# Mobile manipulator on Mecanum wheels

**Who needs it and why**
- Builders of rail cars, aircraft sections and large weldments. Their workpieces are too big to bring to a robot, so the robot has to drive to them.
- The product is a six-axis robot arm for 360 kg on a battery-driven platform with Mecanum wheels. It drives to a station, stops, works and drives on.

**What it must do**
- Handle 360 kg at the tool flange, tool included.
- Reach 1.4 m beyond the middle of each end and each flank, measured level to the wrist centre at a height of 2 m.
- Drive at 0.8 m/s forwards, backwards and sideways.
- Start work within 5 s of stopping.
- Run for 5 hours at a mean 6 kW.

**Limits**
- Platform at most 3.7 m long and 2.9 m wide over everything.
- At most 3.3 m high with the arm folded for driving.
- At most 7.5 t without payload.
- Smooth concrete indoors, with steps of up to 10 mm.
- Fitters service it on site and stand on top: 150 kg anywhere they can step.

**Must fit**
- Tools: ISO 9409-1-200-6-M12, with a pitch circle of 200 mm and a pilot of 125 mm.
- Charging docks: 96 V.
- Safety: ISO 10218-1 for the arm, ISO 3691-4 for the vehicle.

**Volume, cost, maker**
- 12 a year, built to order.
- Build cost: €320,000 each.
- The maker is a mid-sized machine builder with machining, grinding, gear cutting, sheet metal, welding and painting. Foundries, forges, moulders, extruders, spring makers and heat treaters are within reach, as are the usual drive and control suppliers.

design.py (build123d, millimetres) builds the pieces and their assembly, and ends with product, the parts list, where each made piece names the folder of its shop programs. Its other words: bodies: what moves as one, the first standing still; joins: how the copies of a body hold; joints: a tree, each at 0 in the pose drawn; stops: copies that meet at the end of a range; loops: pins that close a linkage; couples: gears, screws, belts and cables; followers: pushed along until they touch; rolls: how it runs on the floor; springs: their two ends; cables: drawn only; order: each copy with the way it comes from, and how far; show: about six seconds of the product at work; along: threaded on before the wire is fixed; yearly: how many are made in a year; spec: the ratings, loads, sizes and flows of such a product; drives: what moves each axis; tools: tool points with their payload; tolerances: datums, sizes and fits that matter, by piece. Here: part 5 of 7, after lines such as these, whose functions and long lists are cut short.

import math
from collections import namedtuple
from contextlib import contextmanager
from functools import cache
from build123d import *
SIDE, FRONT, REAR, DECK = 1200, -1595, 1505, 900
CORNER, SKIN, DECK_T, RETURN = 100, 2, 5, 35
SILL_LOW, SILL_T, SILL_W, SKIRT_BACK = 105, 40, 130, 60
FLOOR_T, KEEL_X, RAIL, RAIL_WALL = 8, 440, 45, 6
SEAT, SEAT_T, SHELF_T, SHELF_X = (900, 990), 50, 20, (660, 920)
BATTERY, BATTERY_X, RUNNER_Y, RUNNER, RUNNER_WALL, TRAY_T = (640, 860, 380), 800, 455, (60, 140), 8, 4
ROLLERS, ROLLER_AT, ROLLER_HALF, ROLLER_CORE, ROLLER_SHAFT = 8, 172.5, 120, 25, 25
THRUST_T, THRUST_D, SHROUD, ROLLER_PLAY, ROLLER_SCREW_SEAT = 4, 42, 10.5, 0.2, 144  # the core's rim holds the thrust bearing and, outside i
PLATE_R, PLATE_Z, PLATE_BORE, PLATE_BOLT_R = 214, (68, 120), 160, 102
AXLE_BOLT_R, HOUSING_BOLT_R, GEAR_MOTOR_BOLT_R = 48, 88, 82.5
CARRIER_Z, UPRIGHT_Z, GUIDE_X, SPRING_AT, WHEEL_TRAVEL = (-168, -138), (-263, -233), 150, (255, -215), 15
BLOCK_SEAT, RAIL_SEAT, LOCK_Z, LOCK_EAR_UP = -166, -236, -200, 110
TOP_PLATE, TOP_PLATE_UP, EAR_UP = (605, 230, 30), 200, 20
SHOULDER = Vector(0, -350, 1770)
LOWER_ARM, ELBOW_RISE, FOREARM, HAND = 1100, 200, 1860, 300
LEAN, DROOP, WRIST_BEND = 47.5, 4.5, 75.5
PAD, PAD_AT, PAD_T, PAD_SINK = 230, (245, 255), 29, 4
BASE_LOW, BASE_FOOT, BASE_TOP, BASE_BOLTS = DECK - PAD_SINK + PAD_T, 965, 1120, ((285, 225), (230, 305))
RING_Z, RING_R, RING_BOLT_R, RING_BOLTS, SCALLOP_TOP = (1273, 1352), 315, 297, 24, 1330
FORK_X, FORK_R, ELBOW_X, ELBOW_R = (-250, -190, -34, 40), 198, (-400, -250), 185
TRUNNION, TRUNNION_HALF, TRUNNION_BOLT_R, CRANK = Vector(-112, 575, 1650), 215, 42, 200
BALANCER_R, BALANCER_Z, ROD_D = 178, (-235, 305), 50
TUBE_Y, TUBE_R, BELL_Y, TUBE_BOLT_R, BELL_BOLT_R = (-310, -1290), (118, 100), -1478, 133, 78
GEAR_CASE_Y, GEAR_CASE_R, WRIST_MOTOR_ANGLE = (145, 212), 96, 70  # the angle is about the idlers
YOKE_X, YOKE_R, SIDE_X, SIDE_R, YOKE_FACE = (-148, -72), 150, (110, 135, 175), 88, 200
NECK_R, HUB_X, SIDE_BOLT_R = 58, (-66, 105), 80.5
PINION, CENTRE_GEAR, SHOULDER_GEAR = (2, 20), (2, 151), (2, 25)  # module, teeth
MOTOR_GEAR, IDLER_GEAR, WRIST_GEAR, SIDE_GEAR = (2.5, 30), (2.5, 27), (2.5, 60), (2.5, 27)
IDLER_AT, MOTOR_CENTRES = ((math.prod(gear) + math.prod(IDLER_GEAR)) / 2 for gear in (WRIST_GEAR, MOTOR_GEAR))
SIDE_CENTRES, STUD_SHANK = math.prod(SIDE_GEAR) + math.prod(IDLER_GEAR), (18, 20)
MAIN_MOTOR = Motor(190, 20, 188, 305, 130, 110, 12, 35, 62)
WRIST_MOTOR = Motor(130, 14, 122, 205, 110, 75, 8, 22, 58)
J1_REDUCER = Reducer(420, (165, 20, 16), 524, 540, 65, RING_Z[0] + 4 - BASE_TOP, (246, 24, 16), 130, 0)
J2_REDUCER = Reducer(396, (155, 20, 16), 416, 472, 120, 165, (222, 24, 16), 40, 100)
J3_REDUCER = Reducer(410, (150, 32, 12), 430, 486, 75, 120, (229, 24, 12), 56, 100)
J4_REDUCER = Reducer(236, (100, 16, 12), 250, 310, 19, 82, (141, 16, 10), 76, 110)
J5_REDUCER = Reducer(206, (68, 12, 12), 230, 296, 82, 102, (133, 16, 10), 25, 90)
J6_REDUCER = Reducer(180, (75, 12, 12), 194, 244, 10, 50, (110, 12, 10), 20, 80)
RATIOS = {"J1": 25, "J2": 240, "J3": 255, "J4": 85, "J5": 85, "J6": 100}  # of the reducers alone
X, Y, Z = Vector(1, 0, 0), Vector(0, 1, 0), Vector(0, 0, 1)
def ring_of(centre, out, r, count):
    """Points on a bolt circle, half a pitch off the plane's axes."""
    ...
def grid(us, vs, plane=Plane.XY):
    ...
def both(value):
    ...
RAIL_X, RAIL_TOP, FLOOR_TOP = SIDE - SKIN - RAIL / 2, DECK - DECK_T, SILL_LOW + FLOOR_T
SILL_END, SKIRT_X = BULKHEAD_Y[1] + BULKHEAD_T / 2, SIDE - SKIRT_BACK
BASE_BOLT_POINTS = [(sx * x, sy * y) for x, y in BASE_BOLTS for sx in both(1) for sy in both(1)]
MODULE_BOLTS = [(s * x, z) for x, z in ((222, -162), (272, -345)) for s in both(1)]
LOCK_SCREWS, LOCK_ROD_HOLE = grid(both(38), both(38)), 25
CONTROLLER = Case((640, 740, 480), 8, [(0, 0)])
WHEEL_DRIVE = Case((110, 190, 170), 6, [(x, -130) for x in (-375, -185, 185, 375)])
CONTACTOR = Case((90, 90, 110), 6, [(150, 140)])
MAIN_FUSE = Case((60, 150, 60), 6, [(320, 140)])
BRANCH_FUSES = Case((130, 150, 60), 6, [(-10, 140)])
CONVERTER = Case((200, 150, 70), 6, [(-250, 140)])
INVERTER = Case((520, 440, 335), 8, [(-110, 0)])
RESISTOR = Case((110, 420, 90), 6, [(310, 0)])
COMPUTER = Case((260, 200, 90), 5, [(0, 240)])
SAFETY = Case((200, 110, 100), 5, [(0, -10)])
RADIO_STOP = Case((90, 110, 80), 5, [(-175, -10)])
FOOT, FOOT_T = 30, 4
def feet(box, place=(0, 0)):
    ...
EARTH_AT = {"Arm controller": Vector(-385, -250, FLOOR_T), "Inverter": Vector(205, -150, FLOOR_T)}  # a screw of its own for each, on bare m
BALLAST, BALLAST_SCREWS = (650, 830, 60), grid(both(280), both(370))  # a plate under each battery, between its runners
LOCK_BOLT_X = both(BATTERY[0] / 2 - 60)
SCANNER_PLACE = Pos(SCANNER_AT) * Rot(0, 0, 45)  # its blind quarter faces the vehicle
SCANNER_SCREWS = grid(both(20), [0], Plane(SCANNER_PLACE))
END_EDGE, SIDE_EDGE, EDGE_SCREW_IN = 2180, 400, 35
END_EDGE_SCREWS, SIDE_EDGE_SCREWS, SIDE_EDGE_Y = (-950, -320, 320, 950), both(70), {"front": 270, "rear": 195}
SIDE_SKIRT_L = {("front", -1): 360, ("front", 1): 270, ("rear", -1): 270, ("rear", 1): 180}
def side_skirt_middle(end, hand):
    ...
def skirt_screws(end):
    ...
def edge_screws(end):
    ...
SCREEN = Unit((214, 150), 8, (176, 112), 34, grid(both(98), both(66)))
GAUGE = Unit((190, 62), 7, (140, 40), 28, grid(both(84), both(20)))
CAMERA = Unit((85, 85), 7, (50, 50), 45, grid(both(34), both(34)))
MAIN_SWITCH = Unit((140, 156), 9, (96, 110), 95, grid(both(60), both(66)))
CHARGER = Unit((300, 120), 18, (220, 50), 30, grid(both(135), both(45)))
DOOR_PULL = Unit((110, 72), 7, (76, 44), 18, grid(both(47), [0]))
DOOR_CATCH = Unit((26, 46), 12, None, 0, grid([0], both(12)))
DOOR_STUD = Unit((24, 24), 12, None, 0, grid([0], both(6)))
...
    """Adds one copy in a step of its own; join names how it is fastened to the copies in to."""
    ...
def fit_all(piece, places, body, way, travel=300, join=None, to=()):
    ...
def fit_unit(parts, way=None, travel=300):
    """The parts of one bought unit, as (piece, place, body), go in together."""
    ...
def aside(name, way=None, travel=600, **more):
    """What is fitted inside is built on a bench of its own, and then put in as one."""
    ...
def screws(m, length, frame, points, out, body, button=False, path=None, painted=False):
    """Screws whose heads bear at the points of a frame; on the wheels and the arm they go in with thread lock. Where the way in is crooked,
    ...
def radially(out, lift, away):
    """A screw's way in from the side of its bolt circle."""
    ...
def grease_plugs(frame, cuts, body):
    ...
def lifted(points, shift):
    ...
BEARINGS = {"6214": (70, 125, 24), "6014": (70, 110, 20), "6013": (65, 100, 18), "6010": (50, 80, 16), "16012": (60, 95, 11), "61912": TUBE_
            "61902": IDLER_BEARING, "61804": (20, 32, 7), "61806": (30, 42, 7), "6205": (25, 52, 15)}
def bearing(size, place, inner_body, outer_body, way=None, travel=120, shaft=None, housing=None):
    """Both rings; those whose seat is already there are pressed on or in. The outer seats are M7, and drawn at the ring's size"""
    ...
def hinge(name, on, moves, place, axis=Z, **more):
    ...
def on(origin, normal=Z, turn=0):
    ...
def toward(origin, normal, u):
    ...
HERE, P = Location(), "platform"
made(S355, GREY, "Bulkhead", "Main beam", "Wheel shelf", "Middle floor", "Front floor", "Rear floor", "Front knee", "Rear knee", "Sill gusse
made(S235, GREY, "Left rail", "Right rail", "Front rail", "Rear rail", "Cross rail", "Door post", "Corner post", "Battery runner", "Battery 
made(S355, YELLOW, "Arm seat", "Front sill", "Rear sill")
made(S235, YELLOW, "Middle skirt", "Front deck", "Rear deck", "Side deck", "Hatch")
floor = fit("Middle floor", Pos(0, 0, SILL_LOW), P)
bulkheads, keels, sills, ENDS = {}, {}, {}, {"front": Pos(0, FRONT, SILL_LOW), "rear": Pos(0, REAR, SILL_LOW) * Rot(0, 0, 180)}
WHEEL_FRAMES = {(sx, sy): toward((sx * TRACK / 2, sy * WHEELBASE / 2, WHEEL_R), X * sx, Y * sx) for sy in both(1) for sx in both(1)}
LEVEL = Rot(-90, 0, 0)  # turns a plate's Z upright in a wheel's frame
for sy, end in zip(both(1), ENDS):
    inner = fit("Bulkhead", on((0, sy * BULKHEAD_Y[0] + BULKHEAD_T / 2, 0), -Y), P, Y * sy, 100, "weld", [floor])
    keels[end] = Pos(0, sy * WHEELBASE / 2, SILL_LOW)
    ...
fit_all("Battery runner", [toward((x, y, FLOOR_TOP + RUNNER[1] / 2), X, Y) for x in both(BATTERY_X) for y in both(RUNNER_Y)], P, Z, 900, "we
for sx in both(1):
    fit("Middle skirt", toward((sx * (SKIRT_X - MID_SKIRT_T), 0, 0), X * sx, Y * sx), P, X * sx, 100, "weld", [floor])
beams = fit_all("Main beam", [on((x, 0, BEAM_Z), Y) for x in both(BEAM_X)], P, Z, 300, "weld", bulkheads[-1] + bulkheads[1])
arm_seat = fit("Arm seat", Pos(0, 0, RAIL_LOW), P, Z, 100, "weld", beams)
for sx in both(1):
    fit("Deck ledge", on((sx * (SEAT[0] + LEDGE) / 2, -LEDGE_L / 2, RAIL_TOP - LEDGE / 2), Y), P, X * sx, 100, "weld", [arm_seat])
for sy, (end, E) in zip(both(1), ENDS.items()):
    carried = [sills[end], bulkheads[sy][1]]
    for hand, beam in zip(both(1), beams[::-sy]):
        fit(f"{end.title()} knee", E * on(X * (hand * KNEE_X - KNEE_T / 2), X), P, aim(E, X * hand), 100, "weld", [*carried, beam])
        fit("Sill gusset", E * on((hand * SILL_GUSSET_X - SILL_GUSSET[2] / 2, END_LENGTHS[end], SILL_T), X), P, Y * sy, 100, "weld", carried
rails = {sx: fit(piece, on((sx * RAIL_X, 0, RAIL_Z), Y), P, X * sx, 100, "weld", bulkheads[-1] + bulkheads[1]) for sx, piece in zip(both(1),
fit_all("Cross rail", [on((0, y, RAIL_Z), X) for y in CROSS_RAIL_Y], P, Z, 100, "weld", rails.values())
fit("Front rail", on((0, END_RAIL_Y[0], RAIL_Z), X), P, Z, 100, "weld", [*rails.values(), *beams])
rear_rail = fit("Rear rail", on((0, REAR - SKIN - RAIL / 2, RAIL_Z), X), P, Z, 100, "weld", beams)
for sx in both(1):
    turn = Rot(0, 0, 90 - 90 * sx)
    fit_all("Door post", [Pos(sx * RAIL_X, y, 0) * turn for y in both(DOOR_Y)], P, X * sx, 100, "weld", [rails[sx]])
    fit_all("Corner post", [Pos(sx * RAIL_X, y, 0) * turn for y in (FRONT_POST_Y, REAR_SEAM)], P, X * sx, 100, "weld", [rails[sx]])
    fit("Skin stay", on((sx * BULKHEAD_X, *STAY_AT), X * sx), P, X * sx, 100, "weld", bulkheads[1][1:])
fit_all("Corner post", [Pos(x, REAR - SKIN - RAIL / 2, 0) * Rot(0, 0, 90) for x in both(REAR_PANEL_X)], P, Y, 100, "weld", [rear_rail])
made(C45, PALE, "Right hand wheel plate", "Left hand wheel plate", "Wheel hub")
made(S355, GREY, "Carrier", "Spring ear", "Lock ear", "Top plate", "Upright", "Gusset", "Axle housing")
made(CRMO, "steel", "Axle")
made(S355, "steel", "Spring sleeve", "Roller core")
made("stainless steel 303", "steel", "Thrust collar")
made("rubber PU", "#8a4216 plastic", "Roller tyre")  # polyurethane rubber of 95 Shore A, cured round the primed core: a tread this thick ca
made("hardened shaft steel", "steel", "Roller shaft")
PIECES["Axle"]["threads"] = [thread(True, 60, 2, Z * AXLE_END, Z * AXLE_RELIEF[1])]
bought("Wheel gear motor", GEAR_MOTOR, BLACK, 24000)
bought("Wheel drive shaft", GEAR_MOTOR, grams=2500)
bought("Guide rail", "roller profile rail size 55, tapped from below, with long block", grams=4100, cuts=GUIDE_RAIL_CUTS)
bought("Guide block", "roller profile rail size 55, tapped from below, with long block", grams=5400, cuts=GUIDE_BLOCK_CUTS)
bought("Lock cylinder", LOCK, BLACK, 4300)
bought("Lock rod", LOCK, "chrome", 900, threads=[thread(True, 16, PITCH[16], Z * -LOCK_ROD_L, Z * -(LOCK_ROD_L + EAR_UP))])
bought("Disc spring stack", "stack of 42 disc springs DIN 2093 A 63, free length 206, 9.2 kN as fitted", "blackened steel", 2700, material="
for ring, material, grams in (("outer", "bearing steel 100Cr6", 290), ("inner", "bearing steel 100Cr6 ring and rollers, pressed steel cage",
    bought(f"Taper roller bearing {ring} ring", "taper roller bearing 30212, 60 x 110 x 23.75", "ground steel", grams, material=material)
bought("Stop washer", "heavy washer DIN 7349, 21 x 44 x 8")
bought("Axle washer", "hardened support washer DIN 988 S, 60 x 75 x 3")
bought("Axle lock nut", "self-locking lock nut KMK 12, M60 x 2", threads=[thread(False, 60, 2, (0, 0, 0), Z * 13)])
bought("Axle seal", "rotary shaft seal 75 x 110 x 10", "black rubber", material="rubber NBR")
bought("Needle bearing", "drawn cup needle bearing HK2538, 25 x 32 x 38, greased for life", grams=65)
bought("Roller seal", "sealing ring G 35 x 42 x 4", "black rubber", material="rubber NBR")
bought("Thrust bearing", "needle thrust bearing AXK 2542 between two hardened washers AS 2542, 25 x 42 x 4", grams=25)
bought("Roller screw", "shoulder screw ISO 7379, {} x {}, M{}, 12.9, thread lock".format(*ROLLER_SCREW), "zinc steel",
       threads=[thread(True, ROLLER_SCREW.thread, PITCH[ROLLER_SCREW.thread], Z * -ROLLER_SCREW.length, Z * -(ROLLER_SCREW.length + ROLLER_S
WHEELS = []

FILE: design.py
for (sx, sy), W in WHEEL_FRAMES.items():
    corner = f"{'front' if sy < 0 else 'rear'} {'left' if sx < 0 else 'right'}"
    carrier_body, wheel, hand, out = f"{corner} carrier", f"{corner} wheel", sx * sy, X * sx
    with aside(f"{corner} module", -Z, 500):
        with aside(f"{corner} bracket"):
            top = fit("Top plate", W * Pos(0, TOP_PLATE_UP, 0) * LEVEL, P)
            upright = fit("Upright", W * Pos(0, 0, UPRIGHT_Z[0]), P, -Z, 100, "weld", [top])
            fit_all("Gusset", [W * toward((x - GUSSET_T / 2, TOP_PLATE_UP, UPRIGHT_Z[0]), X, -Z) for x in both(GUSSET_X)], P, -out, 100, "weld", [top, upright])
        for x in both(GUIDE_X):
            fit_unit([(piece, W * Pos(x, 0, RAIL_SEAT), body) for piece, body in (("Guide rail", P), ("Guide block", carrier_body))], out, 200)
        screws(14, 45, W, grid(both(GUIDE_X), GUIDE_SCREW_V, Plane.XY.offset(UPRIGHT_Z[0])), -Z, P)
        with aside(f"{corner} drive", out):
            carrier = fit("Carrier", W * Pos(0, 0, CARRIER_Z[0]), carrier_body)
            ears = fit_all("Spring ear", [W * toward((x, EAR_UP, SPRING_AT[1]), -Y, X) for x in both(SPRING_AT[0])], carrier_body, Z, 100, "weld", [carrier])
            fit("Lock ear", W * Pos(0, LOCK_EAR_UP, LOCK_Z) * LEVEL, carrier_body, -out, 100, "weld", [carrier])
            with aside(f"{corner} axle", out):
                housing = fit("Axle housing", W, carrier_body)
                races = []
                for back in (W * on(Z * (TAPER_Z[1] - TAPER[2])), W * on(Z * (TAPER_Z[0] + TAPER[2]), -Z)):
                    cone, cup = fit_unit([("Taper roller bearing inner ring", back, wheel), ("Taper roller bearing outer ring", back, carrier_body)], aim(back, Z), 120)
                    races.append(cone)
                    JOINS.append([cup, housing, "press"])
                fit("Axle seal", W * on(Z * 6, -Z), carrier_body, out, 50, "press", [housing])
                axle = fit("Axle", W, wheel, out, 200, "press", races)
                fit("Axle washer", W * on(Z * TAPER_Z[0], -Z), wheel, -out, 80)
                fit("Axle lock nut", W * on(Z * (TAPER_Z[0] - AXLE_WASHER[2]), -Z), wheel, -out, 80)
            screws(12, 30, W, ring_of(Z * (CARRIER_Z[0] + 13), Z, HOUSING_BOLT_R, 8), -Z, carrier_body)
            behind = W * on(Z * CARRIER_Z[0], -Z)
            motor = fit_unit([("Wheel gear motor", W * toward(Z * CARRIER_Z[0], -Z, -X), carrier_body), ("Wheel drive shaft", behind, wheel)], -out, 150)
            screws(10, 30, behind, ring_of(Z * 15, Z, GEAR_MOTOR_BOLT_R, 4), Z, carrier_body)
        screws(12, 30, W, lifted(CARRIER_BLOCK_SCREWS, Z * (CARRIER_Z[0] - 13)), Z, carrier_body)
        for x in both(SPRING_AT[0]):
            low = W * on((x, EAR_UP, SPRING_AT[1]), Y)
            stack = fit("Disc spring stack", low, P, aim(W, X * x).normalized(), 150)
            fit("Spring sleeve", foot := W * on((x, -WHEEL_TRAVEL, SPRING_AT[1]), Y), P, -Z, 260)
            washer = fit("Stop washer", foot := foot * Pos(0, 0, -STOP_WASHER[2]), P, -Z, 60)
            screws(20, 250, foot, [(0, 0, 0)], -Z, P)
            SPRINGS.append({"copy": stack, "from": [carrier_body, spot(low)], "to": [P, spot(low, Z * SPRING_STACK)]})
        with aside(f"{corner} mecanum wheel", out, 250):
            hub, sides = fit("Wheel hub", W, wheel), (W, W * Rot(0, 180, 0))
            for side in sides:
                fit("Diamond pin", side * on((PLATE_BOLT_R, 0, PLATE_Z[0]), Z, 90), wheel, aim(side, Z), 40, "press", [hub])
                fit(f"{'Right' if hand > 0 else 'Left'} hand wheel plate", side, wheel, aim(side, Z), 100)
            screws(12, 60, sides[1], lifted(PLATE_BOLTS, Z * -14), Z, wheel)  # the outer plate stays free on its spigot and pin until the rollers are in
            tyres = []
            for k in range(ROLLERS):
                R, roller = W * roller_plane(hand, k).location, f"{corner} roller {k + 1}"
                with aside(roller, aim(R, Y), 150):
                    core = fit("Roller core", R, roller)
                    tyres.append(fit("Roller tyre", R, roller, aim(R, Z), 250, "overmould", [core]))
                    ends = [R, R * Rot(0, 180, 0)]
                    for end in ends:
                        fit("Needle bearing", end * Pos(0, 0, NEEDLE_Z), roller, aim(end, Z), 50, "press", [core])
                    fit("Roller shaft", R, wheel, aim(R, Z), 250)
                    for end in ends:
                        fit("Thrust bearing", end * Pos(0, 0, THRUST_Z + ROLLER_PLAY), wheel, aim(end, Z), 20)
                        fit("Thrust collar", end * Pos(0, 0, ROLLER_SEAT - THRUST_COLLAR[2]), wheel, aim(end, Z), 20)
                        fit("Roller seal", end * Pos(0, 0, CORE_HALF - SEAL_W), roller, aim(end, Z), 10, "press", [core])
                for end in ends:
                    fit("Roller screw", end * Pos(0, 0, ROLLER_SCREW_SEAT), wheel, aim(end, Z), 60)
                hinge(roller, wheel, roller, R)
            screws(12, 60, sides[0], lifted(PLATE_BOLTS, Z * -14), Z, wheel)
        screws(16, 45, W, lifted(AXLE_BOLTS, Z * -17), Z, wheel)
    screws(20, 45, W, [(x, TOP_PLATE_UP + TOP_PLATE[2] + SHELF_T, z) for x, z in MODULE_BOLTS], Y, P, path=lambda p: [Y * 60, X * -20 * hand, Y * 500])
    lock = W * Pos(0, LOCK_UP, LOCK_Z) * LEVEL
    fit_unit([("Lock cylinder", lock, P), ("Lock rod", lock, carrier_body)], Z, 500)
    screws(10, 30, lock, lifted(LOCK_SCREWS, Z * LOCK_FLANGE_T), Z, P)
    JOINTS.append({"name": f"{corner} suspension", "type": "slide", "on": P, "moves": carrier_body, "at": spot(W, (0, 0, CARRIER_Z[0])), "axis": Z, "range": both(WHEEL_TRAVEL)})
    STOPS += [{"joint": f"{corner} suspension", "at": WHEEL_TRAVEL, "between": [carrier, top]}, {"joint": f"{corner} suspension", "at": -WHEEL_TRAVEL, "between": [ears[1], washer]}]
    hinge(wheel, carrier_body, wheel, Pos(spot(W)), X)
    DRIVES.append({"joint": wheel, "by": motor, "rated": 300, "peak": 850, "speed": 257, "brake": True})
    WHEELS.append([wheel, *tyres])

# Power and control inside the frame
BOXES = {
    "Arm controller": (CONTROLLER, "six-axis robot controller 380 V 25 kVA, 60 kVA for 5 s, six servo drives, brake outputs, safe torque off, safe stop 1, safely limited speed and position", 195000, PALE),
    "Wheel drive": (WHEEL_DRIVE, "servo drive 96 V 20 A, 60 A peak, safe torque off", 2600, BLACK),
    "Contactor": (CONTACTOR, "DC contactor 96 V 500 A with precharge relay and resistor, mirror contact, coil 24 V", 1600, BLACK),
    "Main fuse": (MAIN_FUSE, "fuse 400 A 150 V in its holder", 600, BLACK),
    "Branch fuses": (BRANCH_FUSES, "holder with two fuses 150 V: 125 A for the wheel drives, 10 A for the converter", 700, BLACK),
    "Converter": (CONVERTER, "DC converter 96 V to 24 V 25 A", 1900, "aluminium"),
    "Inverter": (INVERTER, "inverter 96 V to 380 V three-phase 25 kVA, 60 kVA for 5 s", 130000, PALE),
    "Braking resistor": (RESISTOR, "braking chopper with resistor 96 V 2 kW", 6000, "aluminium"),
    "Navigation computer": (COMPUTER, "fanless navigation computer 24 V with gyro and radio", 3500, "aluminium"),
    "Safety controller": (SAFETY, "two-channel safety controller 24 V with instant and delayed outputs", 900, YELLOW),
    "Radio stop": (RADIO_STOP, "receiver of a radio emergency stop 24 V, two channels, sold with its hand-held sender", 500, YELLOW),
}


def fit_box(name, frame, way_in=None):
    """way_in gives the moves for a box at x, and for its screws, which come in over it."""
    box, sold_as, grams, finish = BOXES[name]
    bought(name, sold_as, finish, grams)
    for place in box.places:
        moves = way_in(place[0]) if way_in else [Z * 250]
        step([copy(name, frame * Pos(*place), P)], path=moves)
        screws(box.thread, 12, frame, lifted(feet(box, place), Z * FOOT_T), Z, P, path=lambda p: [Z * max(box.size[2] + 10, moves[0].Z), *moves[1:]])


EARTHS = {name: spot(frame, EARTH_AT[name]) for name, frame in (("Arm controller", Pos(0, 0, SILL_LOW)), ("Inverter", keels["rear"]))}
screws(6, 8, HERE, EARTHS.values(), Z, P, path=lambda p: [Z * 100, X * -400, Z * 900])
fit_box("Arm controller", Pos(0, 0, FLOOR_TOP), lambda x: [Z * 20, X * BATTERY_X, Z * 900])
for name in ("Wheel drive", "Contactor", "Main fuse", "Branch fuses", "Converter"):
    fit_box(name, keels["front"] * Pos(0, 0, FLOOR_T), lambda x: [Z * 200, X * -x, Y * -1300])
fit_box("Braking resistor", keels["rear"] * Pos(0, 0, FLOOR_T), lambda x: [Z * 110, X * -x, Y * 1300])
fit_box("Inverter", keels["rear"] * Pos(0, 0, FLOOR_T), lambda x: [Z * 110, X * -x, Y * 1300])
# A pack weighs 210 kg: 125 for its thirty cells, 70 for the steel case, 15 for bus bars and electrics.
bought("Battery", "lithium iron phosphate battery 96 V 200 Ah with management board, shunt, CAN bus, interlock contact, protection and thermistors", "#2b4a78 paint", 210000)
for sx in both(1):
    fit("Ballast plate", ballast := Pos(sx * BATTERY_X, 0, FLOOR_TOP), P, Z, 900)
    screws(8, 70, ballast, lifted(BALLAST_SCREWS, Z * BALLAST[2]), Z, P)
    bay = Pos(sx * BATTERY_X, 0, FLOOR_TOP + RUNNER[1]) * Rot(0, 0, 90 - 90 * sx)
    with aside(f"battery {sx:+}", X * sx, 800):
        fit("Battery tray", bay, P)
        fit("Battery", bay * Pos(0, 0, TRAY_T), P, Z, 100)
    screws(8, 20, bay, grid(LOCK_BOLT_X, both(RUNNER_Y), Plane.XY.offset(TRAY_T + 6)), Z, P)

# The arm is built on a stand, and craned onto its seat.
made(IRON, BLACK, "Base")
made(S355, BLACK, "Base pad", "Swing dog", "Stop slider")
made("aluminium 5052-H32", "aluminium", "Rating plate")
made(CRMO, "blackened steel", "Stop rod")
made(DUCTILE, RED, "Turret", "Lower arm", "Elbow", "Forearm tube", "Forearm bell", "Wrist body", "Yoke", "Balancer housing")
made(IRON, RED, "Shoulder cover")
made(S355, RED, "Swing ring", "Elbow cover", "Balancer nose", "Balancer cap", "Box bracket", "Support cap")
made(ALUMINIUM, RED, "Wrist cover", "Side cover", "Gear case")
made(CRMO, "blackened steel", "Tool flange")
made(CRMO, RED, "Trunnion pin")
made(CRMO, "steel", "Support pin", "Crank pin", "Balancer rod", "Long idler stud", "Short idler stud")
made(C45, "steel", "Piston", "Neck cartridge", "Side cartridge", "Eye spacer", "J5 spacer", "J6 spacer", "Idler spacer", "J5 collar", "J6 collar")
made("stainless steel 304", "steel", "Neck shim", "Side shim")
made("spring steel", "blackened steel", "Outer spring", "Inner spring")
made(CASE_STEEL, "steel", "Motor pinion", "Motor gear", "Side gear", "Idler gear", "J4 gear", "J5 gear", "J4 spline end", "J5 spline end", "J6 spline end")
made(S355, "steel", "J4 tube", "J5 tube", "J6 bar", "J6 coupling", "Rod guide", "Keeper plate", "Keeper ring")
PIECES["Balancer rod"]["threads"] = [thread(True, ROD_THREAD, 3, Z * ROD_TAIL, Z * -12), thread(True, ROD_THREAD, 3, Z * (ROD_L + ROD_RELIEF[1]), Z * (ROD_L + 55))]
REDUCERS = {"J1": (J1_REDUCER, "hollow cycloidal reducer with main bearings and centre gear, 4900 N m, tilting moment 34 kN m and 78 at a stop", (68, 82, 12), BLACK), "J2": (J2_REDUCER, "cycloidal reducer with main bearings, 15500 N m, ratio 240", (30, 135, 2.1), "steel"),
            "J3": (J3_REDUCER, "cycloidal reducer with main bearings, 12500 N m, ratio 255", (27, 103, 2.8), RED), "J4": (J4_REDUCER, "hollow cycloidal reducer with main bearings, 2000 N m, ratio 85", (15, 22, 2.8), BLACK),
            "J5": (J5_REDUCER, "cycloidal reducer with main bearings, 2000 N m, ratio 85", (11, 22, 0.6), RED), "J6": (J6_REDUCER, "cycloidal reducer with main bearings, 1100 N m, ratio 100", (6.5, 9, 0.2), RED)}
for piece, rating, grams in (("Main", "12 kW 58 N m, 4500 rpm at most, brake 24 V 70 N m", 48000), ("Wrist", "3 kW 14.3 N m, 4500 rpm at most, brake 24 V 24 N m", 13500)):
    sold_as = f"AC servo motor 380 V {rating}, shaft seal, multi-turn absolute encoder"
    bought(f"{piece} motor", sold_as, "#24282c paint", 0.75 * grams)
    bought(f"{piece} rotor", sold_as, grams=0.25 * grams, cuts=MAIN_ROTOR_CUTS if piece == "Main" else ())
# The shop has no bevel gear generator: a gear cutter makes, case-hardens and laps these pairs to the sizes drawn here.
for piece in ("J5 bevel pinion", "J5 bevel wheel"):
    bought(piece, "lapped spiral mitre gear, module 3, 24 teeth, 16MnCr5, 60 HRC")
for piece in ("J6 bevel pinion", "J6 lower pinion", "J6 bevel wheel"):
    bought(piece, "lapped spiral mitre gear, module 2.5, 18 teeth, 16MnCr5, 60 HRC")
PIECES["Small set screw"] = {"bought": "ISO4026 M6x8"}  # with thread lock
PIECES["Grease plug"] = {"bought": "ISO4026 M10x12"}  # with thread sealant; the flanges and screws of the grease and oil rooms are closed with liquid gasket
PIECES["Rod set screw"] = {"bought": "ISO4026 M10x12"}  # with thread lock
PIECES["Collar set screw"] = {"bought": "ISO4026 M4x5"}  # with thread lock
PIECES["Keeper screw"] = {"bought": "ISO10642 M3x8"}  # with thread lock
for name, size in SHAFT_SEALS.items():
    bought(f"{name} seal", "rotary shaft seal {} x {} x {}".format(*size), "black rubber", material="rubber FKM")
for piece, clip in CLIPS.items():
    bought(piece, f"circlip {clip.standard}, {clip.size} x {clip.t}", "blackened steel", material="spring steel")
    PIECES[piece]["flexible"] = True
bought("Bell seal", "rotary shaft seal 60 x 100 x 10", "black rubber", material="rubber FKM")
for plain, diamond, size in (("Dowel", "Diamond pin", RING_PIN), ("Case pin", "Case diamond pin", CASE_PIN)):
    bought(plain, f"locating pin DIN 6321 B, head {size.head} g6 x {size.head_l}, shank {size.shank} n6")
    bought(diamond, f"relieved locating pin DIN 6321 C, head {size.head} g6 x {size.head_l}, shank {size.shank} n6")
bought("Side key", "parallel key 8 x 7 x 20, round ends")
bought("Swing seal", "rotary shaft seal 100 x 120 x 12", "black rubber", material="rubber NBR")
bought("Bush", "wrapped composite bush 50 x 55 x 40, ISO 3547, bronze lined with PTFE, runs dry", "bronze", material="bronze")  # bushes and lip seals come oversize for an H7 seat; they are drawn as fitted
bought("Piston nut", "hexagon nut M36 x 3, class 10, thread lock", threads=[thread(False, ROD_THREAD, 3, (0, 0, 0), Z * 31)])
ROD_END = "rod end M36 x 3, thread lock, with sealed spherical plain bearing GE 50 UK-2RS, hard chrome on PTFE fabric, 440 kN"
bought("Eye ball", ROD_END, "chrome")
bought("Rod eye", ROD_END, "blackened steel", threads=[thread(False, ROD_THREAD, 3, Z * -EYE_L, Z * (60 - EYE_L))])
bought("Plug box", "heavy-duty connector housing with the arm's power and encoder sockets and their two plugs", BLACK, 4200, material="aluminium")
bought("Signal box", "signal junction box IP65 with gland", "#c2181c paint", 1200, RED_BOX_CUTS, material="aluminium")
bought("Motor box", "junction box IP65 with a conduit gland and sockets for four motors", BLACK, 1400, material="aluminium")
bought("Junction box", "junction box IP65 with sockets for the tool", RED, 1500, material="aluminium")
for piece, sold_as in (("Hose clamp", "conduit clamp 56"), ("Hose arm", "conduit clamp 56 on a stand-off")):
    bought(piece, sold_as, "black plastic", material="PA6")
for piece, size in (("Shoulder stop", "86 x 60"), ("Elbow stop", "56 x 30")):
    bought(piece, f"steel stop block faced with polyurethane, {size}", "#d8c414 plastic")
bought("Swing stop", "polyurethane tube spring 64 x 34 x 50, 90 Shore A", "#d8c414 plastic", material="TPU")


def reducer(axis, place, case_body, carrier_body, input_body, way, travel=250, input_turn=0):
    spec, sold_as, kg, finish = REDUCERS[axis]
    bought(f"{axis} reducer case", sold_as, finish, 1000 * kg[0], case_cuts(spec))
    bought(f"{axis} reducer carrier", sold_as, "steel", 1000 * kg[1], carrier_cuts(spec))
    bought(gear := f"{axis} {'centre' if axis == 'J1' else 'input'} gear", sold_as, "steel", 1000 * kg[2])
    return fit_unit([(f"{axis} reducer case", place, case_body), (f"{axis} reducer carrier", place, carrier_body), (gear, place * Rot(0, 0, input_turn), input_body)], way, travel)


def servo(size, place, body, rotor_body, turn=0, way=None):
    hinge(rotor_body, body, rotor_body, place)
    return fit_unit([(f"{size} motor", place, body), (f"{size} rotor", place * Rot(0, 0, turn), rotor_body)], way, 150)

def servo_screws(motor, place, body, path=None):
    screws(motor.thread, 25 if motor is WRIST_MOTOR else 40, place, motor_bolts(motor, Plane.XY.offset(motor.flange_t)), Z, body, path=path)


def geared_servo(axis, place, body, turn, screw_path=None):
    """A main motor with the pinion on its shaft."""
    with aside(f"{axis} motor", aim(place, Z), 200):
        motor = servo("Main", place, body, f"{axis} rotor", turn)
        shaft = place * Rot(0, 0, turn)
        pinion = fit("Motor pinion", shaft, f"{axis} rotor", aim(place, -Z), 80)
        screws(12, 55, shaft, [Z * PINION_SCREW_Z], -Z, f"{axis} rotor")
    servo_screws(MAIN_MOTOR, place, body, screw_path)
    return motor, pinion


def couple(follows, drive, ratio, between, unit=False):
    COUPLES.append({"follows": follows, "drive": drive, "ratio": ratio, "between": between, **({"unit": True} if unit else {})})


LOWER = Pos(SHOULDER) * Rot(-LEAN, 0, 0)
UPPER = LOWER * Pos(ELBOW_AT) * Rot(LEAN + DROOP, 0, 0)
SHAFTS = UPPER * FOREARM_AXIS.location
WRIST = UPPER * Pos(0, -FOREARM, ELBOW_RISE)
YOKE = WRIST * Rot(WRIST_BEND, 0, 0)
BALANCER = toward(TRUNNION, CRANK_AT - TRUNNION, X)
FORWARD, TOOL_WAY = aim(SHAFTS, Z), aim(YOKE, -Y)


def cross_shaft(name, place, body):
    """A bevel wheel on two bearings in a cartridge, which goes into the yoke from the side."""
    fit("Side shim", place * Pos(0, 0, SIDE_X[1]), "yoke", X, 20)
    with aside(name, X, 160):
        cartridge = fit("Side cartridge", place, "yoke")
        fit("Side seal", place * Pos(0, 0, SIDE_SEAL_Z), "yoke", X, 40, "press", [cartridge])
        races = [bearing("6205", place * Pos(0, 0, z), body, "yoke", way, housing=cartridge)[0] for z, way in ((CARTRIDGE_NOSE, -X), (SIDE_X[1] - 8, X))]
        wheel = fit("J6 bevel wheel", place, body, -X, 170, "press", races)
    screws(6, 16, place, CARTRIDGE_CUTS[0].points, Z, "yoke", button=True)
    hinge(body, "yoke", body, place * Pos(0, 0, 80))
    return cartridge, wheel, place


def bevel_pinion(axis, size, faces, place, outer_body, housing):
    """A pinion takes its bearings, spacer and circlips on the bench, and goes into its housing from the front, with the bore's circlip pinched behind its teeth."""
    body, width = f"{axis} shaft", BEARINGS[size][2]
    with aside(f"{axis} pinion", FORWARD, faces[1] + 20):
        pinion = fit(f"{axis} bevel pinion", place, body)
        fit(f"{axis} bore circlip", place * on(Z * faces[0], -Z), outer_body, -FORWARD, 120)
        front = bearing(size, place * Pos(0, 0, faces[0]), body, outer_body, -FORWARD, shaft=pinion)
        fit(f"{axis} spacer", place * Pos(0, 0, faces[0] + width), body, -FORWARD, 120)
        rear = bearing(size, place * Pos(0, 0, faces[1] - width), body, outer_body, -FORWARD, shaft=pinion)
        fit(f"{axis} shaft circlip", place * Pos(0, 0, faces[1]), body, -FORWARD, 20)
    JOINS.extend([rings[1], housing, "press"] for rings in (front, rear))
    return pinion


def idlers(piece, heights, axes, place, body, housing):
    """A stud with an idler for each axis, and their circlip."""
    way, gears = aim(place, Z), {}
    fit(piece, place, body, way, 60, "press", [housing])
    for axis, z in zip(axes, heights):
        idler, middle = f"{axis} idler", place * Pos(0, 0, z + IDLER_W / 2)
        if gears:
            fit("Idler spacer", place * Pos(0, 0, z - IDLER_SPACER_L), body, way, 40)
        with aside(idler, way, 60):
            gears[axis] = fit("Idler gear", middle, idler)
            for out in both(Z):
                bearing("61902", middle * on(out * IDLER_W / 2, -out), body, idler, aim(middle, out), 20, housing=gears[axis])
        hinge(idler, body, idler, middle)
    fit("Idler circlip", place * Pos(0, 0, heights[-1] + IDLER_W), body, way, 20)
    return gears


def build_wrist():
    body = fit("Wrist body", WRIST, "wrist")
    neck = WRIST * on((0, 0, 0), Y)
    grease_plugs(WRIST, WRIST_PLUGS, "wrist")
    fit("Neck shim", neck * Pos(0, 0, NECK_FLOOR), "wrist", -FORWARD, 40)
    with aside("bevel pinions", -FORWARD, 330):
        cartridge = fit("Neck cartridge", neck, "wrist")
        j5_pinion = bevel_pinion("J5", "6010", J5_BEARING_Z, neck, "wrist", cartridge)
        j6_pinion = bevel_pinion("J6", "61806", J6_BEARING_Z, neck, "J5 shaft", j5_pinion)
    screws(5, 20, neck, NECK_CUTS[0].points, Z, "wrist")
    support = bearing("6013", WRIST * on(X * (HUB_X[1] - 18), X), "yoke", "wrist", X, housing=body)[0]
    yoke = fit("Yoke", YOKE, "yoke", TOOL_WAY, 300)
    grease_plugs(YOKE, YOKE_PLUGS, "yoke")
    j5_face = on(X * HUB_X[0], -X)
    with aside("J5 reducer", -X, 200):
        j5 = reducer("J5", WRIST * j5_face, "yoke", "wrist", "J5 input", None)
        PLACES["J5 reducer case"][-1] = YOKE * j5_face
        j5_wheel = fit("J5 bevel wheel", WRIST * on((0, 0, 0), -X), "J5 input", X, 60, "press", j5[2:])
    screws(12, 80, WRIST, lifted(J5_BOLTS, X * -THROUGH_CARRIERS[J5_REDUCER]), -X, "wrist")
    cover = YOKE * on(X * (HUB_X[0] - J5_REDUCER.end), -X)
    fit("Wrist cover", cover, "yoke", -X, 60)
    screws(10, 50, cover, lifted(J5_COVER_CUTS[0].points, Z * 12), Z, "yoke", painted=True)
    screws(12, 12, cover, [Z * 47], Z, "yoke", painted=True)  # grease plug
    upper = cross_shaft("upper cross shaft", YOKE * on((0, 0, 0), X), "J6 upper cross shaft")
    lower = cross_shaft("lower cross shaft", YOKE * on(Y * -SIDE_CENTRES, X), "J6 lower cross shaft")
    JOINS.append([support, upper[0], "press"])
    gears = []
    for shaft, (_, wheel, place) in (("J6 upper cross shaft", upper), ("J6 lower cross shaft", lower)):
        step([copy("Side key", place * SIDE_KEY_AT, shaft)], path=[aim(place, X * 8), X * 60])
        gears.append(fit("Side gear", place * Pos(0, 0, SIDE_X[1] + 7), shaft, X, 50, "press", [wheel]))
    idler = idlers("Short idler stud", SHORT_STUD, ["J6"], YOKE * on((SIDE_X[1], -SIDE_CENTRES / 2, 0), X), "yoke", yoke)["J6"]
    side = YOKE * on(X * SIDE_X[1], X)
    fit("Side cover", side, "yoke", X, 60)
    screws(6, 45, side, SIDE_COVER_CUTS[1].points, Z, "yoke")
    grease_plugs(side, SIDE_PLUGS, "yoke")
    output = YOKE * on(Y * -J6_OUTPUT, Y)
    with aside("J6 reducer", TOOL_WAY, 200):
        j6 = reducer("J6", output, "yoke", "flange", "J6 input", None)
        lower_pinion = fit("J6 lower pinion", YOKE * on(Y * -SIDE_CENTRES, -Y), "J6 input", -TOOL_WAY, 50, "press", j6[2:])
    screws(10, 45, output, bolts(J6_REDUCER.case_bolts, Z * (J6_REDUCER.start + 11), Z), -Z, "yoke", painted=True)
    flange = YOKE * on(Y * -J6_OUTPUT, -Y)
    fit("Tool flange", flange, "flange", TOOL_WAY, 60)
    screws(12, 60, flange, TOOL_CUTS[1].points, Z, "flange")
    hinge("J5", "wrist", "yoke", WRIST * Pos(HUB_X[0], 0, 0), X, range=(-125 - WRIST_BEND, 125 - WRIST_BEND))
    hinge("J6", "yoke", "flange", flange, range=both(360))
    hinge("J5 input", "yoke", "J5 input", WRIST * Pos(HUB_X[0] - 40, 0, 0), X)
    hinge("J6 input", "yoke", "J6 input", output * Pos(0, 0, 30), -Z)
    in_yoke = RATIOS["J5"] - 1  # the reducer's case is its output: counted in the yoke, the input makes one turn less than the mitre gears
    couple("J5 input", "J5", in_yoke, [j5[2], j5[1]], True)
    couple("J5 shaft", "J5 input", RATIOS["J5"] / in_yoke, [j5_pinion, j5_wheel])
    couple("J6 input", "J6", RATIOS["J6"], [j6[2], j6[1]], True)
    couple("J6 lower cross shaft", "J6 input", -1, [lower[1], lower_pinion])
    couple("J6 idler", "J6 lower cross shaft", -SIDE_GEAR[1] / IDLER_GEAR[1], [idler, gears[1]])
    couple("J6 upper cross shaft", "J6 idler", -IDLER_GEAR[1] / SIDE_GEAR[1], [gears[0], idler])
    couple("J6 shaft", "J6 upper cross shaft", -1, [j6_pinion, upper[1]])


def welded_shaft(axis, head, tube, start, end):
    """Its welds are dressed flush, a tube is honed again under its gear's weld, and it is straightened to 0.1 before it takes its bearings."""
    body = f"{axis} shaft"
    first = fit(head, SHAFTS, body)
    middle = fit(tube, SHAFTS * Pos(0, 0, start), body, FORWARD, 30, "weld", [first])
    fit(f"{axis} spline end", SHAFTS * Pos(0, 0, end), body, FORWARD, 30, "weld", [middle])
    return first, middle


def steadies(axis, size, shaft, outer_body):
    """They stay on their shaft when it is drawn; their outer rings float in the honed tube round it."""
    body, (d, _, width) = f"{axis} shaft", BEARINGS[size]

    def collar_at(z, way):
        fit(f"{axis} collar", place := SHAFTS * on(Z * z, way), body, FORWARD, 1900 - z)
        fit("Collar set screw", place * on(collar_cuts(d)[0].points[0] - X * GROUND_OFF / 2, X), body, aim(place, X), 20)

    for z in STEADY_Z:
        collar_at(z, -Z)
        JOINS.append([bearing(size, SHAFTS * Pos(0, 0, z), body, outer_body, FORWARD, 1900 - z)[0], shaft, "glue"])  # retaining compound
        collar_at(z + width, Z)


def build_upper_arm():
    elbow = fit("Elbow", UPPER, "forearm")
    output = UPPER * on(X * ELBOW_X[1], X)
    cover = output * Pos(0, 0, J3_REDUCER.end)
    with aside("J3 drive", -X, 600):
        fit("Elbow cover", cover, "forearm")
        face = cover * Pos(0, 0, J3_COVER_H) * Rot(0, 0, 180)
        j3_motor = servo("Main", face, "forearm", "J3 rotor", 180, X)
        servo_screws(MAIN_MOTOR, face, "forearm")
        grease_plugs(cover, [J3_PLUGS], "forearm")
        j3 = reducer("J3", output, "forearm", "lower arm", "J3 rotor", -X, 100)
        PLACES["J3 reducer carrier"][-1] = LOWER * on(ELBOW_AT + X * ELBOW_X[1], X)
    screws(12, 80, output, case_cuts(J3_REDUCER)[0].points, -Z, "forearm", painted=True)
    tube, bell = SHAFTS * Pos(0, 0, -TUBE_Y[0]), SHAFTS * Pos(0, 0, -TUBE_Y[1])
    with aside("forearm tube", FORWARD, 60):
        forearm = fit("Forearm tube", tube, "forearm")
        bearing("61912", tube, "J4 shaft", "forearm", -FORWARD, 40, housing=forearm)
        fit("J4 bore circlip", tube * on((0, 0, 0), -Z), "forearm", -FORWARD, 20)
    screws(12, 45, tube, lifted(TUBE_CUTS[0].points, Z * 25), Z, "forearm", painted=True)
    with aside("forearm bell", FORWARD, 60):
        housing = fit("Forearm bell", bell, "forearm")
        fit("Bell seal", bell * Pos(0, 0, -8), "forearm", -FORWARD, 30, "press", [housing])
        grease_plugs(bell, BELL_PLUGS, "forearm")
    screws(12, 55, bell, lifted(BELL_CUTS[0].points, Z * 36), Z, "forearm")
    j4_face = SHAFTS * on(Z * J4_OUTPUT, -Z)
    j4 = reducer("J4", j4_face, "forearm", "wrist", "J4 shaft", FORWARD)
    screws(10, 70, j4_face, bolts(J4_REDUCER.case_bolts, Z * (J4_REDUCER.start + 11), Z), -Z, "forearm")
    with aside("wrist", FORWARD, 100):
        build_wrist()
    screws(12, 50, WRIST, lifted(WRIST_CUTS[2].points, Y * -WRIST_FLANGE_T), -Y, "wrist", path=radially(-Y, 52, 200), painted=True)
    fit("J4 seal", UPPER * on(J4_SEAL_SEAT.points[0] - Y * J4_SEAL_SEAT.depth, Y), "forearm", -FORWARD, 60, "press", [elbow])
    with aside("J4 shaft", -FORWARD, 1700):
        j4_gear, _ = welded_shaft("J4", "J4 gear", "J4 tube", *J4_TUBE[2:])
        fit("J5 seal", SHAFTS * on(Z * J5_SEAL_Z, -Z), "J4 shaft", -FORWARD, 40, "press", [j4_gear])
        JOINS.append([bearing("6014", SHAFTS * Pos(0, 0, -GEAR_CASE_Y[0]), "J4 shaft", "forearm", FORWARD, 1700, shaft=j4_gear)[1], elbow, "press"])
    fit("Keeper plate", keeper := UPPER * KEEPER_PLANE.location, "forearm", X, 300)
    screws(6, 16, keeper, lifted(KEEPER_SCREWS, Z * KEEPER_T), Z, "forearm", button=True)
    with aside("J5 shaft", -FORWARD, 2000):
        j5_gear, j5_tube = welded_shaft("J5", "J5 gear", "J5 tube", *J5_TUBE[2:])
        fit("J6 seal", SHAFTS * on(Z * J6_SEAL_Z, -Z), "J5 shaft", -FORWARD, 40, "press", [j5_gear])
        fit("Keeper ring", keeper := SHAFTS * on(Z * J4_TEETH[0], -Z), "J4 shaft", FORWARD, 2000)
        JOINS.append([bearing("16012", SHAFTS * Pos(0, 0, J4_TEETH[0]), "J5 shaft", "J4 shaft", FORWARD, 2000, shaft=j5_gear)[1], j4_gear, "press"])
        steadies("J5", "61808", j5_tube, "J4 shaft")
    fit_all("Keeper screw", [keeper * Pos(p) for p in KEEPER_RING_CUTS[0].points], "J4 shaft", -FORWARD, 40)
    between = idlers("Long idler stud", LONG_STUD, ["J4", "J5"], UPPER * on((IDLER_AT, GEAR_CASE_Y[0], ELBOW_RISE), Y), "forearm", elbow)
    pins = [Vector(x, GEAR_CASE_Y[0], z) for x, z in CASE_PINS]
    for piece, point in zip(("Case pin", "Case diamond pin"), pins):
        fit(piece, UPPER * toward(point, Y, (pins[1] - pins[0]).cross(Y)), "forearm", -FORWARD, 30, "press", [elbow])
    case, motors, pinions = UPPER * on(Y * GEAR_CASE_Y[1], -Y), {}, {}
    with aside("wrist motors", -FORWARD, 150):
        fit("Gear case", case, "forearm")
        for axis, (u, v), turn in zip(("J5", "J4"), WRIST_MOTOR_AT, MOTOR_TURNS):
            face, rotor = case * on((u, v, 0), -Z), f"{axis} rotor"
            with aside(f"{axis} motor", -FORWARD, 100):
                motors[axis] = servo("Wrist", face, "forearm", rotor, turn)
                gear = Pos(0, 0, -GEAR_CASE_Y[1] - J4_TEETH[1]) if axis == "J4" else Pos(0, 0, -GEAR_CASE_Y[1] - J5_TEETH[0]) * Rot(180, 0, 0)
                pinions[axis] = fit("Motor gear", gear := face * Rot(0, 0, turn) * gear, rotor, FORWARD, 70)
                fit("Small set screw", gear * on(MOTOR_GEAR_CUTS[0].points[0] - X * 0.5, X), rotor, aim(gear, X), 30)
            servo_screws(WRIST_MOTOR, face, "forearm")
        grease_plugs(case, CASE_PLUGS, "forearm")
    screws(8, 80, case, CASE_CUTS[-1].points, -Z, "forearm")
    face = case * on((*GEAR_CENTRES[0], 0), -Z)
    with aside("J6 shaft", -FORWARD, 2100):
        _, j6_bar = welded_shaft("J6", "J6 coupling", "J6 bar", J6_BAR[1] - 8, J6_BAR[2])
        steadies("J6", "61804", j6_bar, "J5 shaft")
        motors["J6"] = servo("Wrist", face, "forearm", "J6 shaft", 0, -FORWARD)
        fit("Small set screw", SHAFTS * on(COUPLING_CUTS[0].points[0], -X), "J6 shaft", -X, 30)
    servo_screws(WRIST_MOTOR, face, "forearm")
    box = UPPER * on(Y * JUNCTION_Y, -Y)
    fit("Junction box", box, "forearm", -aim(UPPER, Z), 250)
    screws(6, 55, box, [(x, z, JUNCTION_T) for x, z in JUNCTION_SCREWS], Z, "forearm", painted=True)
    fit("Motor box", box := UPPER * on(MOTOR_BOX_AT, X), "forearm", X, 100)
    screws(6, 16, box, lifted(MOTOR_BOX_SCREWS, Z * 6), Z, "forearm")
    clamp = UPPER * toward(CLAMP_AT, Z, CLAMP_WAY)
    fit("Hose clamp", clamp, "forearm", aim(UPPER, Z), 60)
    screws(8, 20, clamp, grid([0], both(46), Plane.XY.offset(8)), Z, "forearm")
    for middle, face in ELBOW_PADS:
        fit("Elbow stop", place := UPPER * on(middle, face, 90), "forearm", -X, 60)
        screws(6, 16, place, grid(both(18), [0], Plane.XY.offset(8)), Z, "forearm")
    opened = 90 - LEAN - DROOP - 90  # from square to the lower arm
    hinge("J3", "lower arm", "forearm", output, -Z, range=(-78 - opened, 165 - opened))
    hinge("J4", "forearm", "wrist", SHAFTS * Pos(0, 0, J4_OUTPUT), range=both(360))
    for axis, z in (("J4", -135), ("J5", -159)):
        hinge(f"{axis} shaft", "forearm", f"{axis} shaft", SHAFTS * Pos(0, 0, z), -Z)
    couple("J3 rotor", "J3", RATIOS["J3"], [j3[2], j3[1]], True)
    couple("J4 shaft", "J4", -RATIOS["J4"], [j4[2], j4[1]], True)
    for axis, wheel in (("J4", j4_gear), ("J5", j5_gear)):
        couple(f"{axis} idler", f"{axis} shaft", -WRIST_GEAR[1] / IDLER_GEAR[1], [between[axis], wheel])
        couple(f"{axis} rotor", f"{axis} idler", -IDLER_GEAR[1] / MOTOR_GEAR[1], [pinions[axis], between[axis]])
    for axis, by, rated, peak, speed in (("J3", j3_motor, 12500, 25000, 85), ("J4", motors["J4"], 2000, 5000, 120), ("J5", motors["J5"], 2000, 5000, 120), ("J6", motors["J6"], 1100, 2750, 190)):
        DRIVES.append({"joint": axis, "by": by, "rated": rated, "peak": peak, "speed": speed, "brake": True, **({"with": {"J5": "J4", "J6": "J5"}[axis]} if axis in ("J5", "J6") else {})})


def build_balancer():
    rod_place = BALANCER * Pos(0, 0, PISTON_AT)
    nose, cap, way = BALANCER * Pos(0, 0, BALANCER_Z[1]), BALANCER * on(Z * BALANCER_Z[0], -Z), aim(BALANCER, Z)
    with aside("balancer", -way, 1100):
        housing = fit("Balancer housing", BALANCER, "balancer")
        for out in both(X):
            fit("Bush", BALANCER * on(out * TRUNNION_HALF, -out), "balancer", out, 60, "press", [housing])
        with aside("balancer nose", way, 320):
            front, middle = fit("Balancer nose", nose, "balancer"), nose * Pos(0, 0, GUIDE_FLOOR - ROD_GUIDE[2] / 2)
            with aside("rod guide", -way, 80):
                guide = fit("Rod guide", middle, "balancer")
                for out in both(Z):
                    fit("Bush", middle * on(out * ROD_GUIDE[2] / 2, -out), "balancer", aim(middle, out), 60, "press", [guide])
            JOINS.append([guide, front, "press"])
        screws(12, 40, nose, lifted(CAP_CUTS[0].points, Z * 17), Z, "balancer", painted=True)
        for piece in ("Outer spring", "Inner spring"):
            SPRINGS.append({"copy": fit(piece, rod_place, "balancer", -way, 560), "from": ["balancer rod", spot(rod_place)], "to": ["balancer", spot(rod_place, Z * SPRING_L)]})
        with aside("balancer rod", -way, 1000):
            fit("Balancer rod", rod_place, "balancer rod")
            fit("Piston", rod_place, "balancer rod", -way, 80)
            fit("Piston nut", rod_place * on(Z * -PISTON_T, -Z), "balancer rod", -way, 60)
        fit("Balancer cap", cap, "balancer", -way, 40)
        screws(12, 40, cap, lifted(CAP_CUTS[0].points, Z * 17), Z, "balancer", painted=True)
    for mouth, out in TRUNNION_MOUTHS:
        fit("Trunnion pin", place := on(mouth - out * 8, out), "turret", out, 140)
        screws(8, 25, place, TRUNNION_CUTS[0].points, Z, "turret", painted=True)
    hinge("balancer swing", "turret", "balancer", BALANCER, X)
    JOINTS.append({"name": "balancer stroke", "type": "slide", "on": "balancer", "moves": "balancer rod", "at": spot(nose), "axis": way})

def build_arm():
    base, slope = fit("Base", HERE, P), X.cross(BROW[1] - BROW[0]).normalized()
    fit("Rating plate", on((BROW[0] + BROW[1]) / 2 + X * RATING_PLATE_X, slope), P, slope, 20, "glue", [base])
    slider = fit("Stop slider", Pos(SLIDER_AT), "stop slider", Z, 150)
    buffers = fit_all("Swing stop", [on(SLIDER_AT + out * STOP_LUG_X[0], -out) for out in both(X)], P, Z, 100)
    fit("Stop rod", on(SLIDER_AT, X), P, X, 400, "press", buffers)
    fit_all("Rod set screw", [Pos(p.X, p.Y, SLIDER_AT.Z + STOP_ROD_PROFILE[1][0] + 12) for p in STOP_ROD_SCREWS.points], P, Z, 30)
    j1 = reducer("J1", Pos(0, 0, BASE_TOP), "turret", P, "J1 centre gear", Z, input_turn=half_tooth(CENTRE_GEAR))
    screws(16, 65, HERE, BASE_CUTS[2].points, -Z, P)
    ring = fit("Swing ring", HERE, "turret", Z, 120)
    screws(16, 80, HERE, lifted(J1_CASE_BOLTS, Z * -20), Z, "turret")
    grease_plugs(HERE, [RING_PLUG], "turret")
    grease_plugs(Pos(0, 0, BASE_TOP), [J1_DRAIN], "turret")
    fit("Swing seal", on(Z * (RING_Z[1] - 4), -Z), "turret", Z, 40, "press", [ring])
    for piece, point in zip(("Dowel", "Diamond pin"), DOWELS):
        fit(piece, Pos(point), "turret", Z, 40, "press", [ring])
    fit("Turret", HERE, "turret", Z, 100)
    screws(16, 50, HERE, ring_of(Z * SCALLOP_TOP, Z, RING_BOLT_R, RING_BOLTS), -Z, "turret", path=radially(-Z, 52, 450), painted=True)
    dog = fit("Swing dog", Pos(DOG_AT), "turret", -Y, 100)
    screws(16, 35, Pos(DOG_AT), DOG_CUTS[1].points, -Y, "turret")
    j1_motor, j1_pinion = geared_servo("J1", Pos(J1_MOTOR_FACE), "turret", 0, lambda p: [Z * 345, X * 400])
    for middle, face in SHOULDER_PADS:
        fit("Shoulder stop", place := on(middle, face), "turret", face, 150)
        screws(8, 20, place, grid(both(28), [0], Plane.XY.offset(8)), Z, "turret")
    with aside("lower arm", aim(LOWER, Z) + Z, 700):
        arm = fit("Lower arm", LOWER, "lower arm")
        fit_unit([("Rod eye", BALANCER * Pos(0, 0, ROD_REACH), "balancer rod"), ("Eye ball", on(CRANK_AT, X), "lower arm")], aim(LOWER, -Z), 300)
        fit_all("Eye spacer", [LOWER * on(CRANK_PIN + X * x, X) for x in (FORK_X[1] + 0.2, FORK_X[2] - 0.2 - SPACER_L)], "lower arm", aim(LOWER, -Z), 300)
        fit("Crank pin", LOWER * on(CRANK_PIN + X * (FORK_X[0] + 2), X), "lower arm", -X, 400, "press", [arm])
    output = on(SHOULDER + X * FORK_X[3], X)
    j2 = reducer("J2", output, "turret", "lower arm", "J2 input", X, input_turn=-90 + half_tooth(SHOULDER_GEAR))
    PLACES["J2 reducer carrier"][-1] = carrier = LOWER * on(X * FORK_X[3], X)
    screws(16, 160, carrier, bolts(J2_REDUCER.out_bolts, Z * THROUGH_CARRIERS[J2_REDUCER], Z), Z, "lower arm")
    cover = output * Pos(0, 0, J2_REDUCER.end)
    fit("Shoulder cover", cover, "turret", X, 100)
    screws(16, 90, cover, bolts(J2_REDUCER.case_bolts, Z * 20, Z), Z, "turret")
    grease_plugs(cover, [J2_PLUGS], "turret")
    j2_motor, j2_pinion = geared_servo("J2", cover * J2_MOTOR_FACE.location * Rot(0, 0, -90), "turret", 180 - J2_MOTOR_TURN)
    pin = fit("Support pin", LOWER * on(X * -254, -X), "lower arm", -X, 200, "press", [arm])
    bearing("6214", on(SHOULDER + X * -350, -X), "lower arm", "turret", -X, shaft=pin)
    fit("Support cap", place := LOWER * on(X * -374, -X), "lower arm", -X, 60)
    screws(6, 22, place, SUPPORT_CAP_CUTS[0].points, Z, "lower arm", painted=True)
    build_balancer()
    with aside("upper arm", X, 200):
        build_upper_arm()
    screws(12, 150, LOWER, ELBOW_BOLTS, -X, "lower arm", painted=True)
    fit("Hose arm", LOWER * Pos(ELBOW_AT), "lower arm", -X, 200)
    screws(8, 16, LOWER, lifted(HOSE_ARM_SCREWS, X * -6), -X, "lower arm")
    fit("Plug box", place := on((0, TOWER_Y, PLUG_Z), Y), P, Y, 100)
    screws(8, 20, place, grid(both(160), both(90), Plane.XY.offset(8)), Z, P)
    with aside("signal box", X, 200):
        fit("Box bracket", HERE, P)
        fit("Signal box", on((BRACKET_X, 0, RED_BOX_Z), X), P, X, 60)
        screws(6, 12, HERE, lifted(BRACKET_HOLES, X * -BRACKET_T), -X, P)
    screws(8, 16, HERE, lifted(BRACKET_SCREWS, Z * BRACKET_T), Z, P)
    hinge("J1", P, "turret", Pos(0, 0, BASE_TOP + 50), range=both(180))
    JOINTS.append({"name": "stop slider", "type": "slide", "on": P, "moves": "stop slider", "at": SLIDER_AT, "axis": X, "range": both(SLIDER_TRAVEL)})
    STOPS.extend({"joint": "stop slider", "at": end, "between": [slider, buffer]} for end, buffer in zip(both(SLIDER_TRAVEL), buffers))
    FOLLOWERS.append({"joint": "stop slider", "between": [slider, dog], "pushed": True})
    hinge("J1 centre gear", "turret", "J1 centre gear", Pos(0, 0, BASE_TOP + 60))
    hinge("J2", "turret", "lower arm", output, range=(LEAN - 60, LEAN + 76))
    hinge("J2 input", "turret", "J2 input", output * Pos(0, 0, 100))
    couple("J1 centre gear", "J1", RATIOS["J1"], [j1[2], j1[1]], True)
    couple("J1 rotor", "J1 centre gear", -CENTRE_GEAR[1] / PINION[1], [j1_pinion, j1[2]])
    couple("J2 input", "J2", RATIOS["J2"], [j2[2], j2[1]], True)
    couple("J2 rotor", "J2 input", -SHOULDER_GEAR[1] / PINION[1], [j2_pinion, j2[2]])
    DRIVES.extend([{"joint": "J1", "by": j1_motor, "rated": 4900, "peak": 12250, "speed": 100, "brake": True}, {"joint": "J2", "by": j2_motor, "rated": 15300, "peak": 31000, "speed": 90, "brake": True}])


fit_all("Base pad", [Pos(sx * PAD_AT[0], sy * PAD_AT[1], DECK - PAD_SINK + PAD_T * (sx * sy < 0)) * Rot(180 * (sy < 0), 180 * (sx < 0), 0) for sx in both(1) for sy in both(1)], P, Z, 60)
with aside("arm", Z, 300):
    build_arm()
screws(24, 110, HERE, [(x, y, BASE_FOOT) for x, y in BASE_BOLT_POINTS], Z, P, path=lambda p: [Z * 112, X * math.copysign(500, p.X)])

# Skirts, scanners and safety edges
made(DC01, YELLOW, "End skirt", "Long skirt", "Side skirt", "Short skirt", "Front panel", "Left corner skin", "Right corner skin", "Niche wall", "Niche plate", "Upper skin", "Door",
     "Rear side skin", "Left rear corner", "Right rear corner", "Rear panel")
made(DC01, "#c9c9bd paint", "Cabinet", "Cabinet lid")
made("FR4", "green", "Brake board")
SCANNER = "safety laser scanner 24 V, 270 degrees"
bought("Scanner", SCANNER, "#2f6f9c paint", 180, SCANNER_CUTS, material="aluminium")
bought("Scanner window", SCANNER, "black plastic", 70, material="PC")
for piece, length in (("End safety edge", END_EDGE), ("Side safety edge", SIDE_EDGE)):
    bought(piece, f"two-channel safety bumper {length} long, on its rail and brackets", "#242526 plastic", 2.2 * length, material="aluminium")
for end, E in ENDS.items():
    fit("End skirt", E * Pos(0, SKIRT_BACK, SILL_T), P, aim(E, -Y), 150)
    for hand in both(1):
        piece = {360: "Long skirt", 270: "Side skirt", 180: "Short skirt"}[SIDE_SKIRT_L[end, hand]]
        fit(piece, E * Pos(hand * SKIRT_X, side_skirt_middle(end, hand), SILL_T) * Rot(0, 0, 90 * hand), P, aim(E, X * hand), 150)
    screws(6, 12, E, lifted(skirt_screws(end), Z * SKIN), Z, P, True, lambda p: [Z * 117, -Y * 200 if abs(p.X) < SKIRT_X - 50 else X * math.copysign(200, p.X)])
    fit_unit([(piece, E * SCANNER_PLACE * Pos(0, 0, SILL_T), P) for piece in ("Scanner", "Scanner window")], aim(E, X - Y).normalized(), 150)
    screws(6, 50, E, SCANNER_SCREWS, -Z, P)
    fit("End safety edge", E, P, aim(E, -Y), 150)
    for hand in both(1):
        fit("Side safety edge", E * Pos(hand * SIDE, SIDE_EDGE_Y[end], 0) * Rot(0, 0, 90 * hand), P, aim(E, X * hand), 150)
    screws(8, 20, E, lifted(edge_screws(end), Z * -8), -Z, P)

# Skins, with what is mounted on them
UNITS = {"Touch screen": (SCREEN, "touch panel 7 inch 24 V", "black plastic", 900), "Battery gauge": (GAUGE, "battery gauge with keys 24 V", "black plastic", 250),
         "Camera": (CAMERA, "docking camera 24 V behind its window", "black plastic", 300), "Main switch": (MAIN_SWITCH, "main circuit breaker 500 A with rotary handle", "black plastic", 2500),
         "Charging plate": (CHARGER, "charging contact plate 96 V 100 A with fuse and relay, dead until the dock closes its pilot", "copper", 1800), "Door pull": (DOOR_PULL, "flush pull 110 x 72", "chrome", 150),
         "Door catch": (DOOR_CATCH, "door buffer block 26 x 46", "chrome", 40), "Door stud": (DOOR_STUD, "door buffer block 24 x 24", "chrome", 20),
         "Deck handle": (HANDLE, "low lifting handle 130", "chrome", 180)}
for piece, (unit, sold_as, finish, grams) in UNITS.items():
    bought(piece, sold_as, finish, grams, unit_cuts(unit), material="aluminium")
bought("Beacon", "LED signal tower 24 V, amber", PALE, 120, unit_cuts(BEACON), material="aluminium")
bought("Beacon lens", "LED signal tower 24 V, amber", "#ff9410 plastic", 80, material="PC")
bought("Bolt case", "barrel bolt 84", "chrome", 90, unit_cuts(DOOR_BOLT))
bought("Door bolt", "barrel bolt 84", "chrome", 70)
bought("Fixed hinge leaf", "half-concealed torque hinge 100, 12 N m, one leaf tapped, one to weld on", "chrome", cuts=HINGE_CUTS)
bought("Door hinge leaf", "half-concealed torque hinge 100, 12 N m, one leaf tapped, one to weld on", "chrome")
bought("Fan", "fan 24 V 24 W, 172 square", "black plastic", 800, FAN_CUTS, material="aluminium")
BARREL = [thread(True, 22, 1.5, Z * -14, (0, 0, 0))]
STOP_BUTTON = "emergency stop button 22 mm, 40 mm head, 2 NC"
bought("Stop button", STOP_BUTTON, "#d9d24a plastic", 45, threads=BARREL, material="PA6")
bought("Stop mushroom", STOP_BUTTON, "red plastic", 14, material="PA6")
bought("Panel nut", "panel nut M22 x 1.5", "zinc steel", threads=[thread(False, 22, 1.5, (0, 0, 0), Z * 6)])
CONTROLS = {"Start button": ("push button 22 mm, green, 1 NO", "#1c6b52 plastic"), "Fault lamp": ("pilot lamp 22 mm 24 V, red", "#d2481e plastic"),
            "Key switch": ("key selector switch 22 mm", "black plastic"), "Reset button": ("mushroom push button 22 mm, blue, 1 NO", "#1e50c8 plastic")}
PIECES["Standoff"] = {"bought": "hexagon standoff M3 x 10, male and female", "material": "brass", "finish": "brass", "threads": [thread(True, 3, 0.5, Z * -6, (0, 0, 0)), thread(False, 3, 0.5, Z * 4, Z * 10)]}


def unit_screws(unit, place, body, t=SKIN):
    screws(4, 6 if t < 4 else 12, place, lifted(unit.screws, Z * -t), -Z, body, button=True)


def mount(piece, place, body=P, t=SKIN):
    unit = UNITS[piece][0]
    fit(piece, place, body, aim(place, Z), unit.deep + 20)
    unit_screws(unit, place, body, t)


def flank(sx):
    """The frame of a side skin's outer face: X along it, Y up."""
    return toward((sx * SIDE, 0, 0), X * sx, Y * sx)
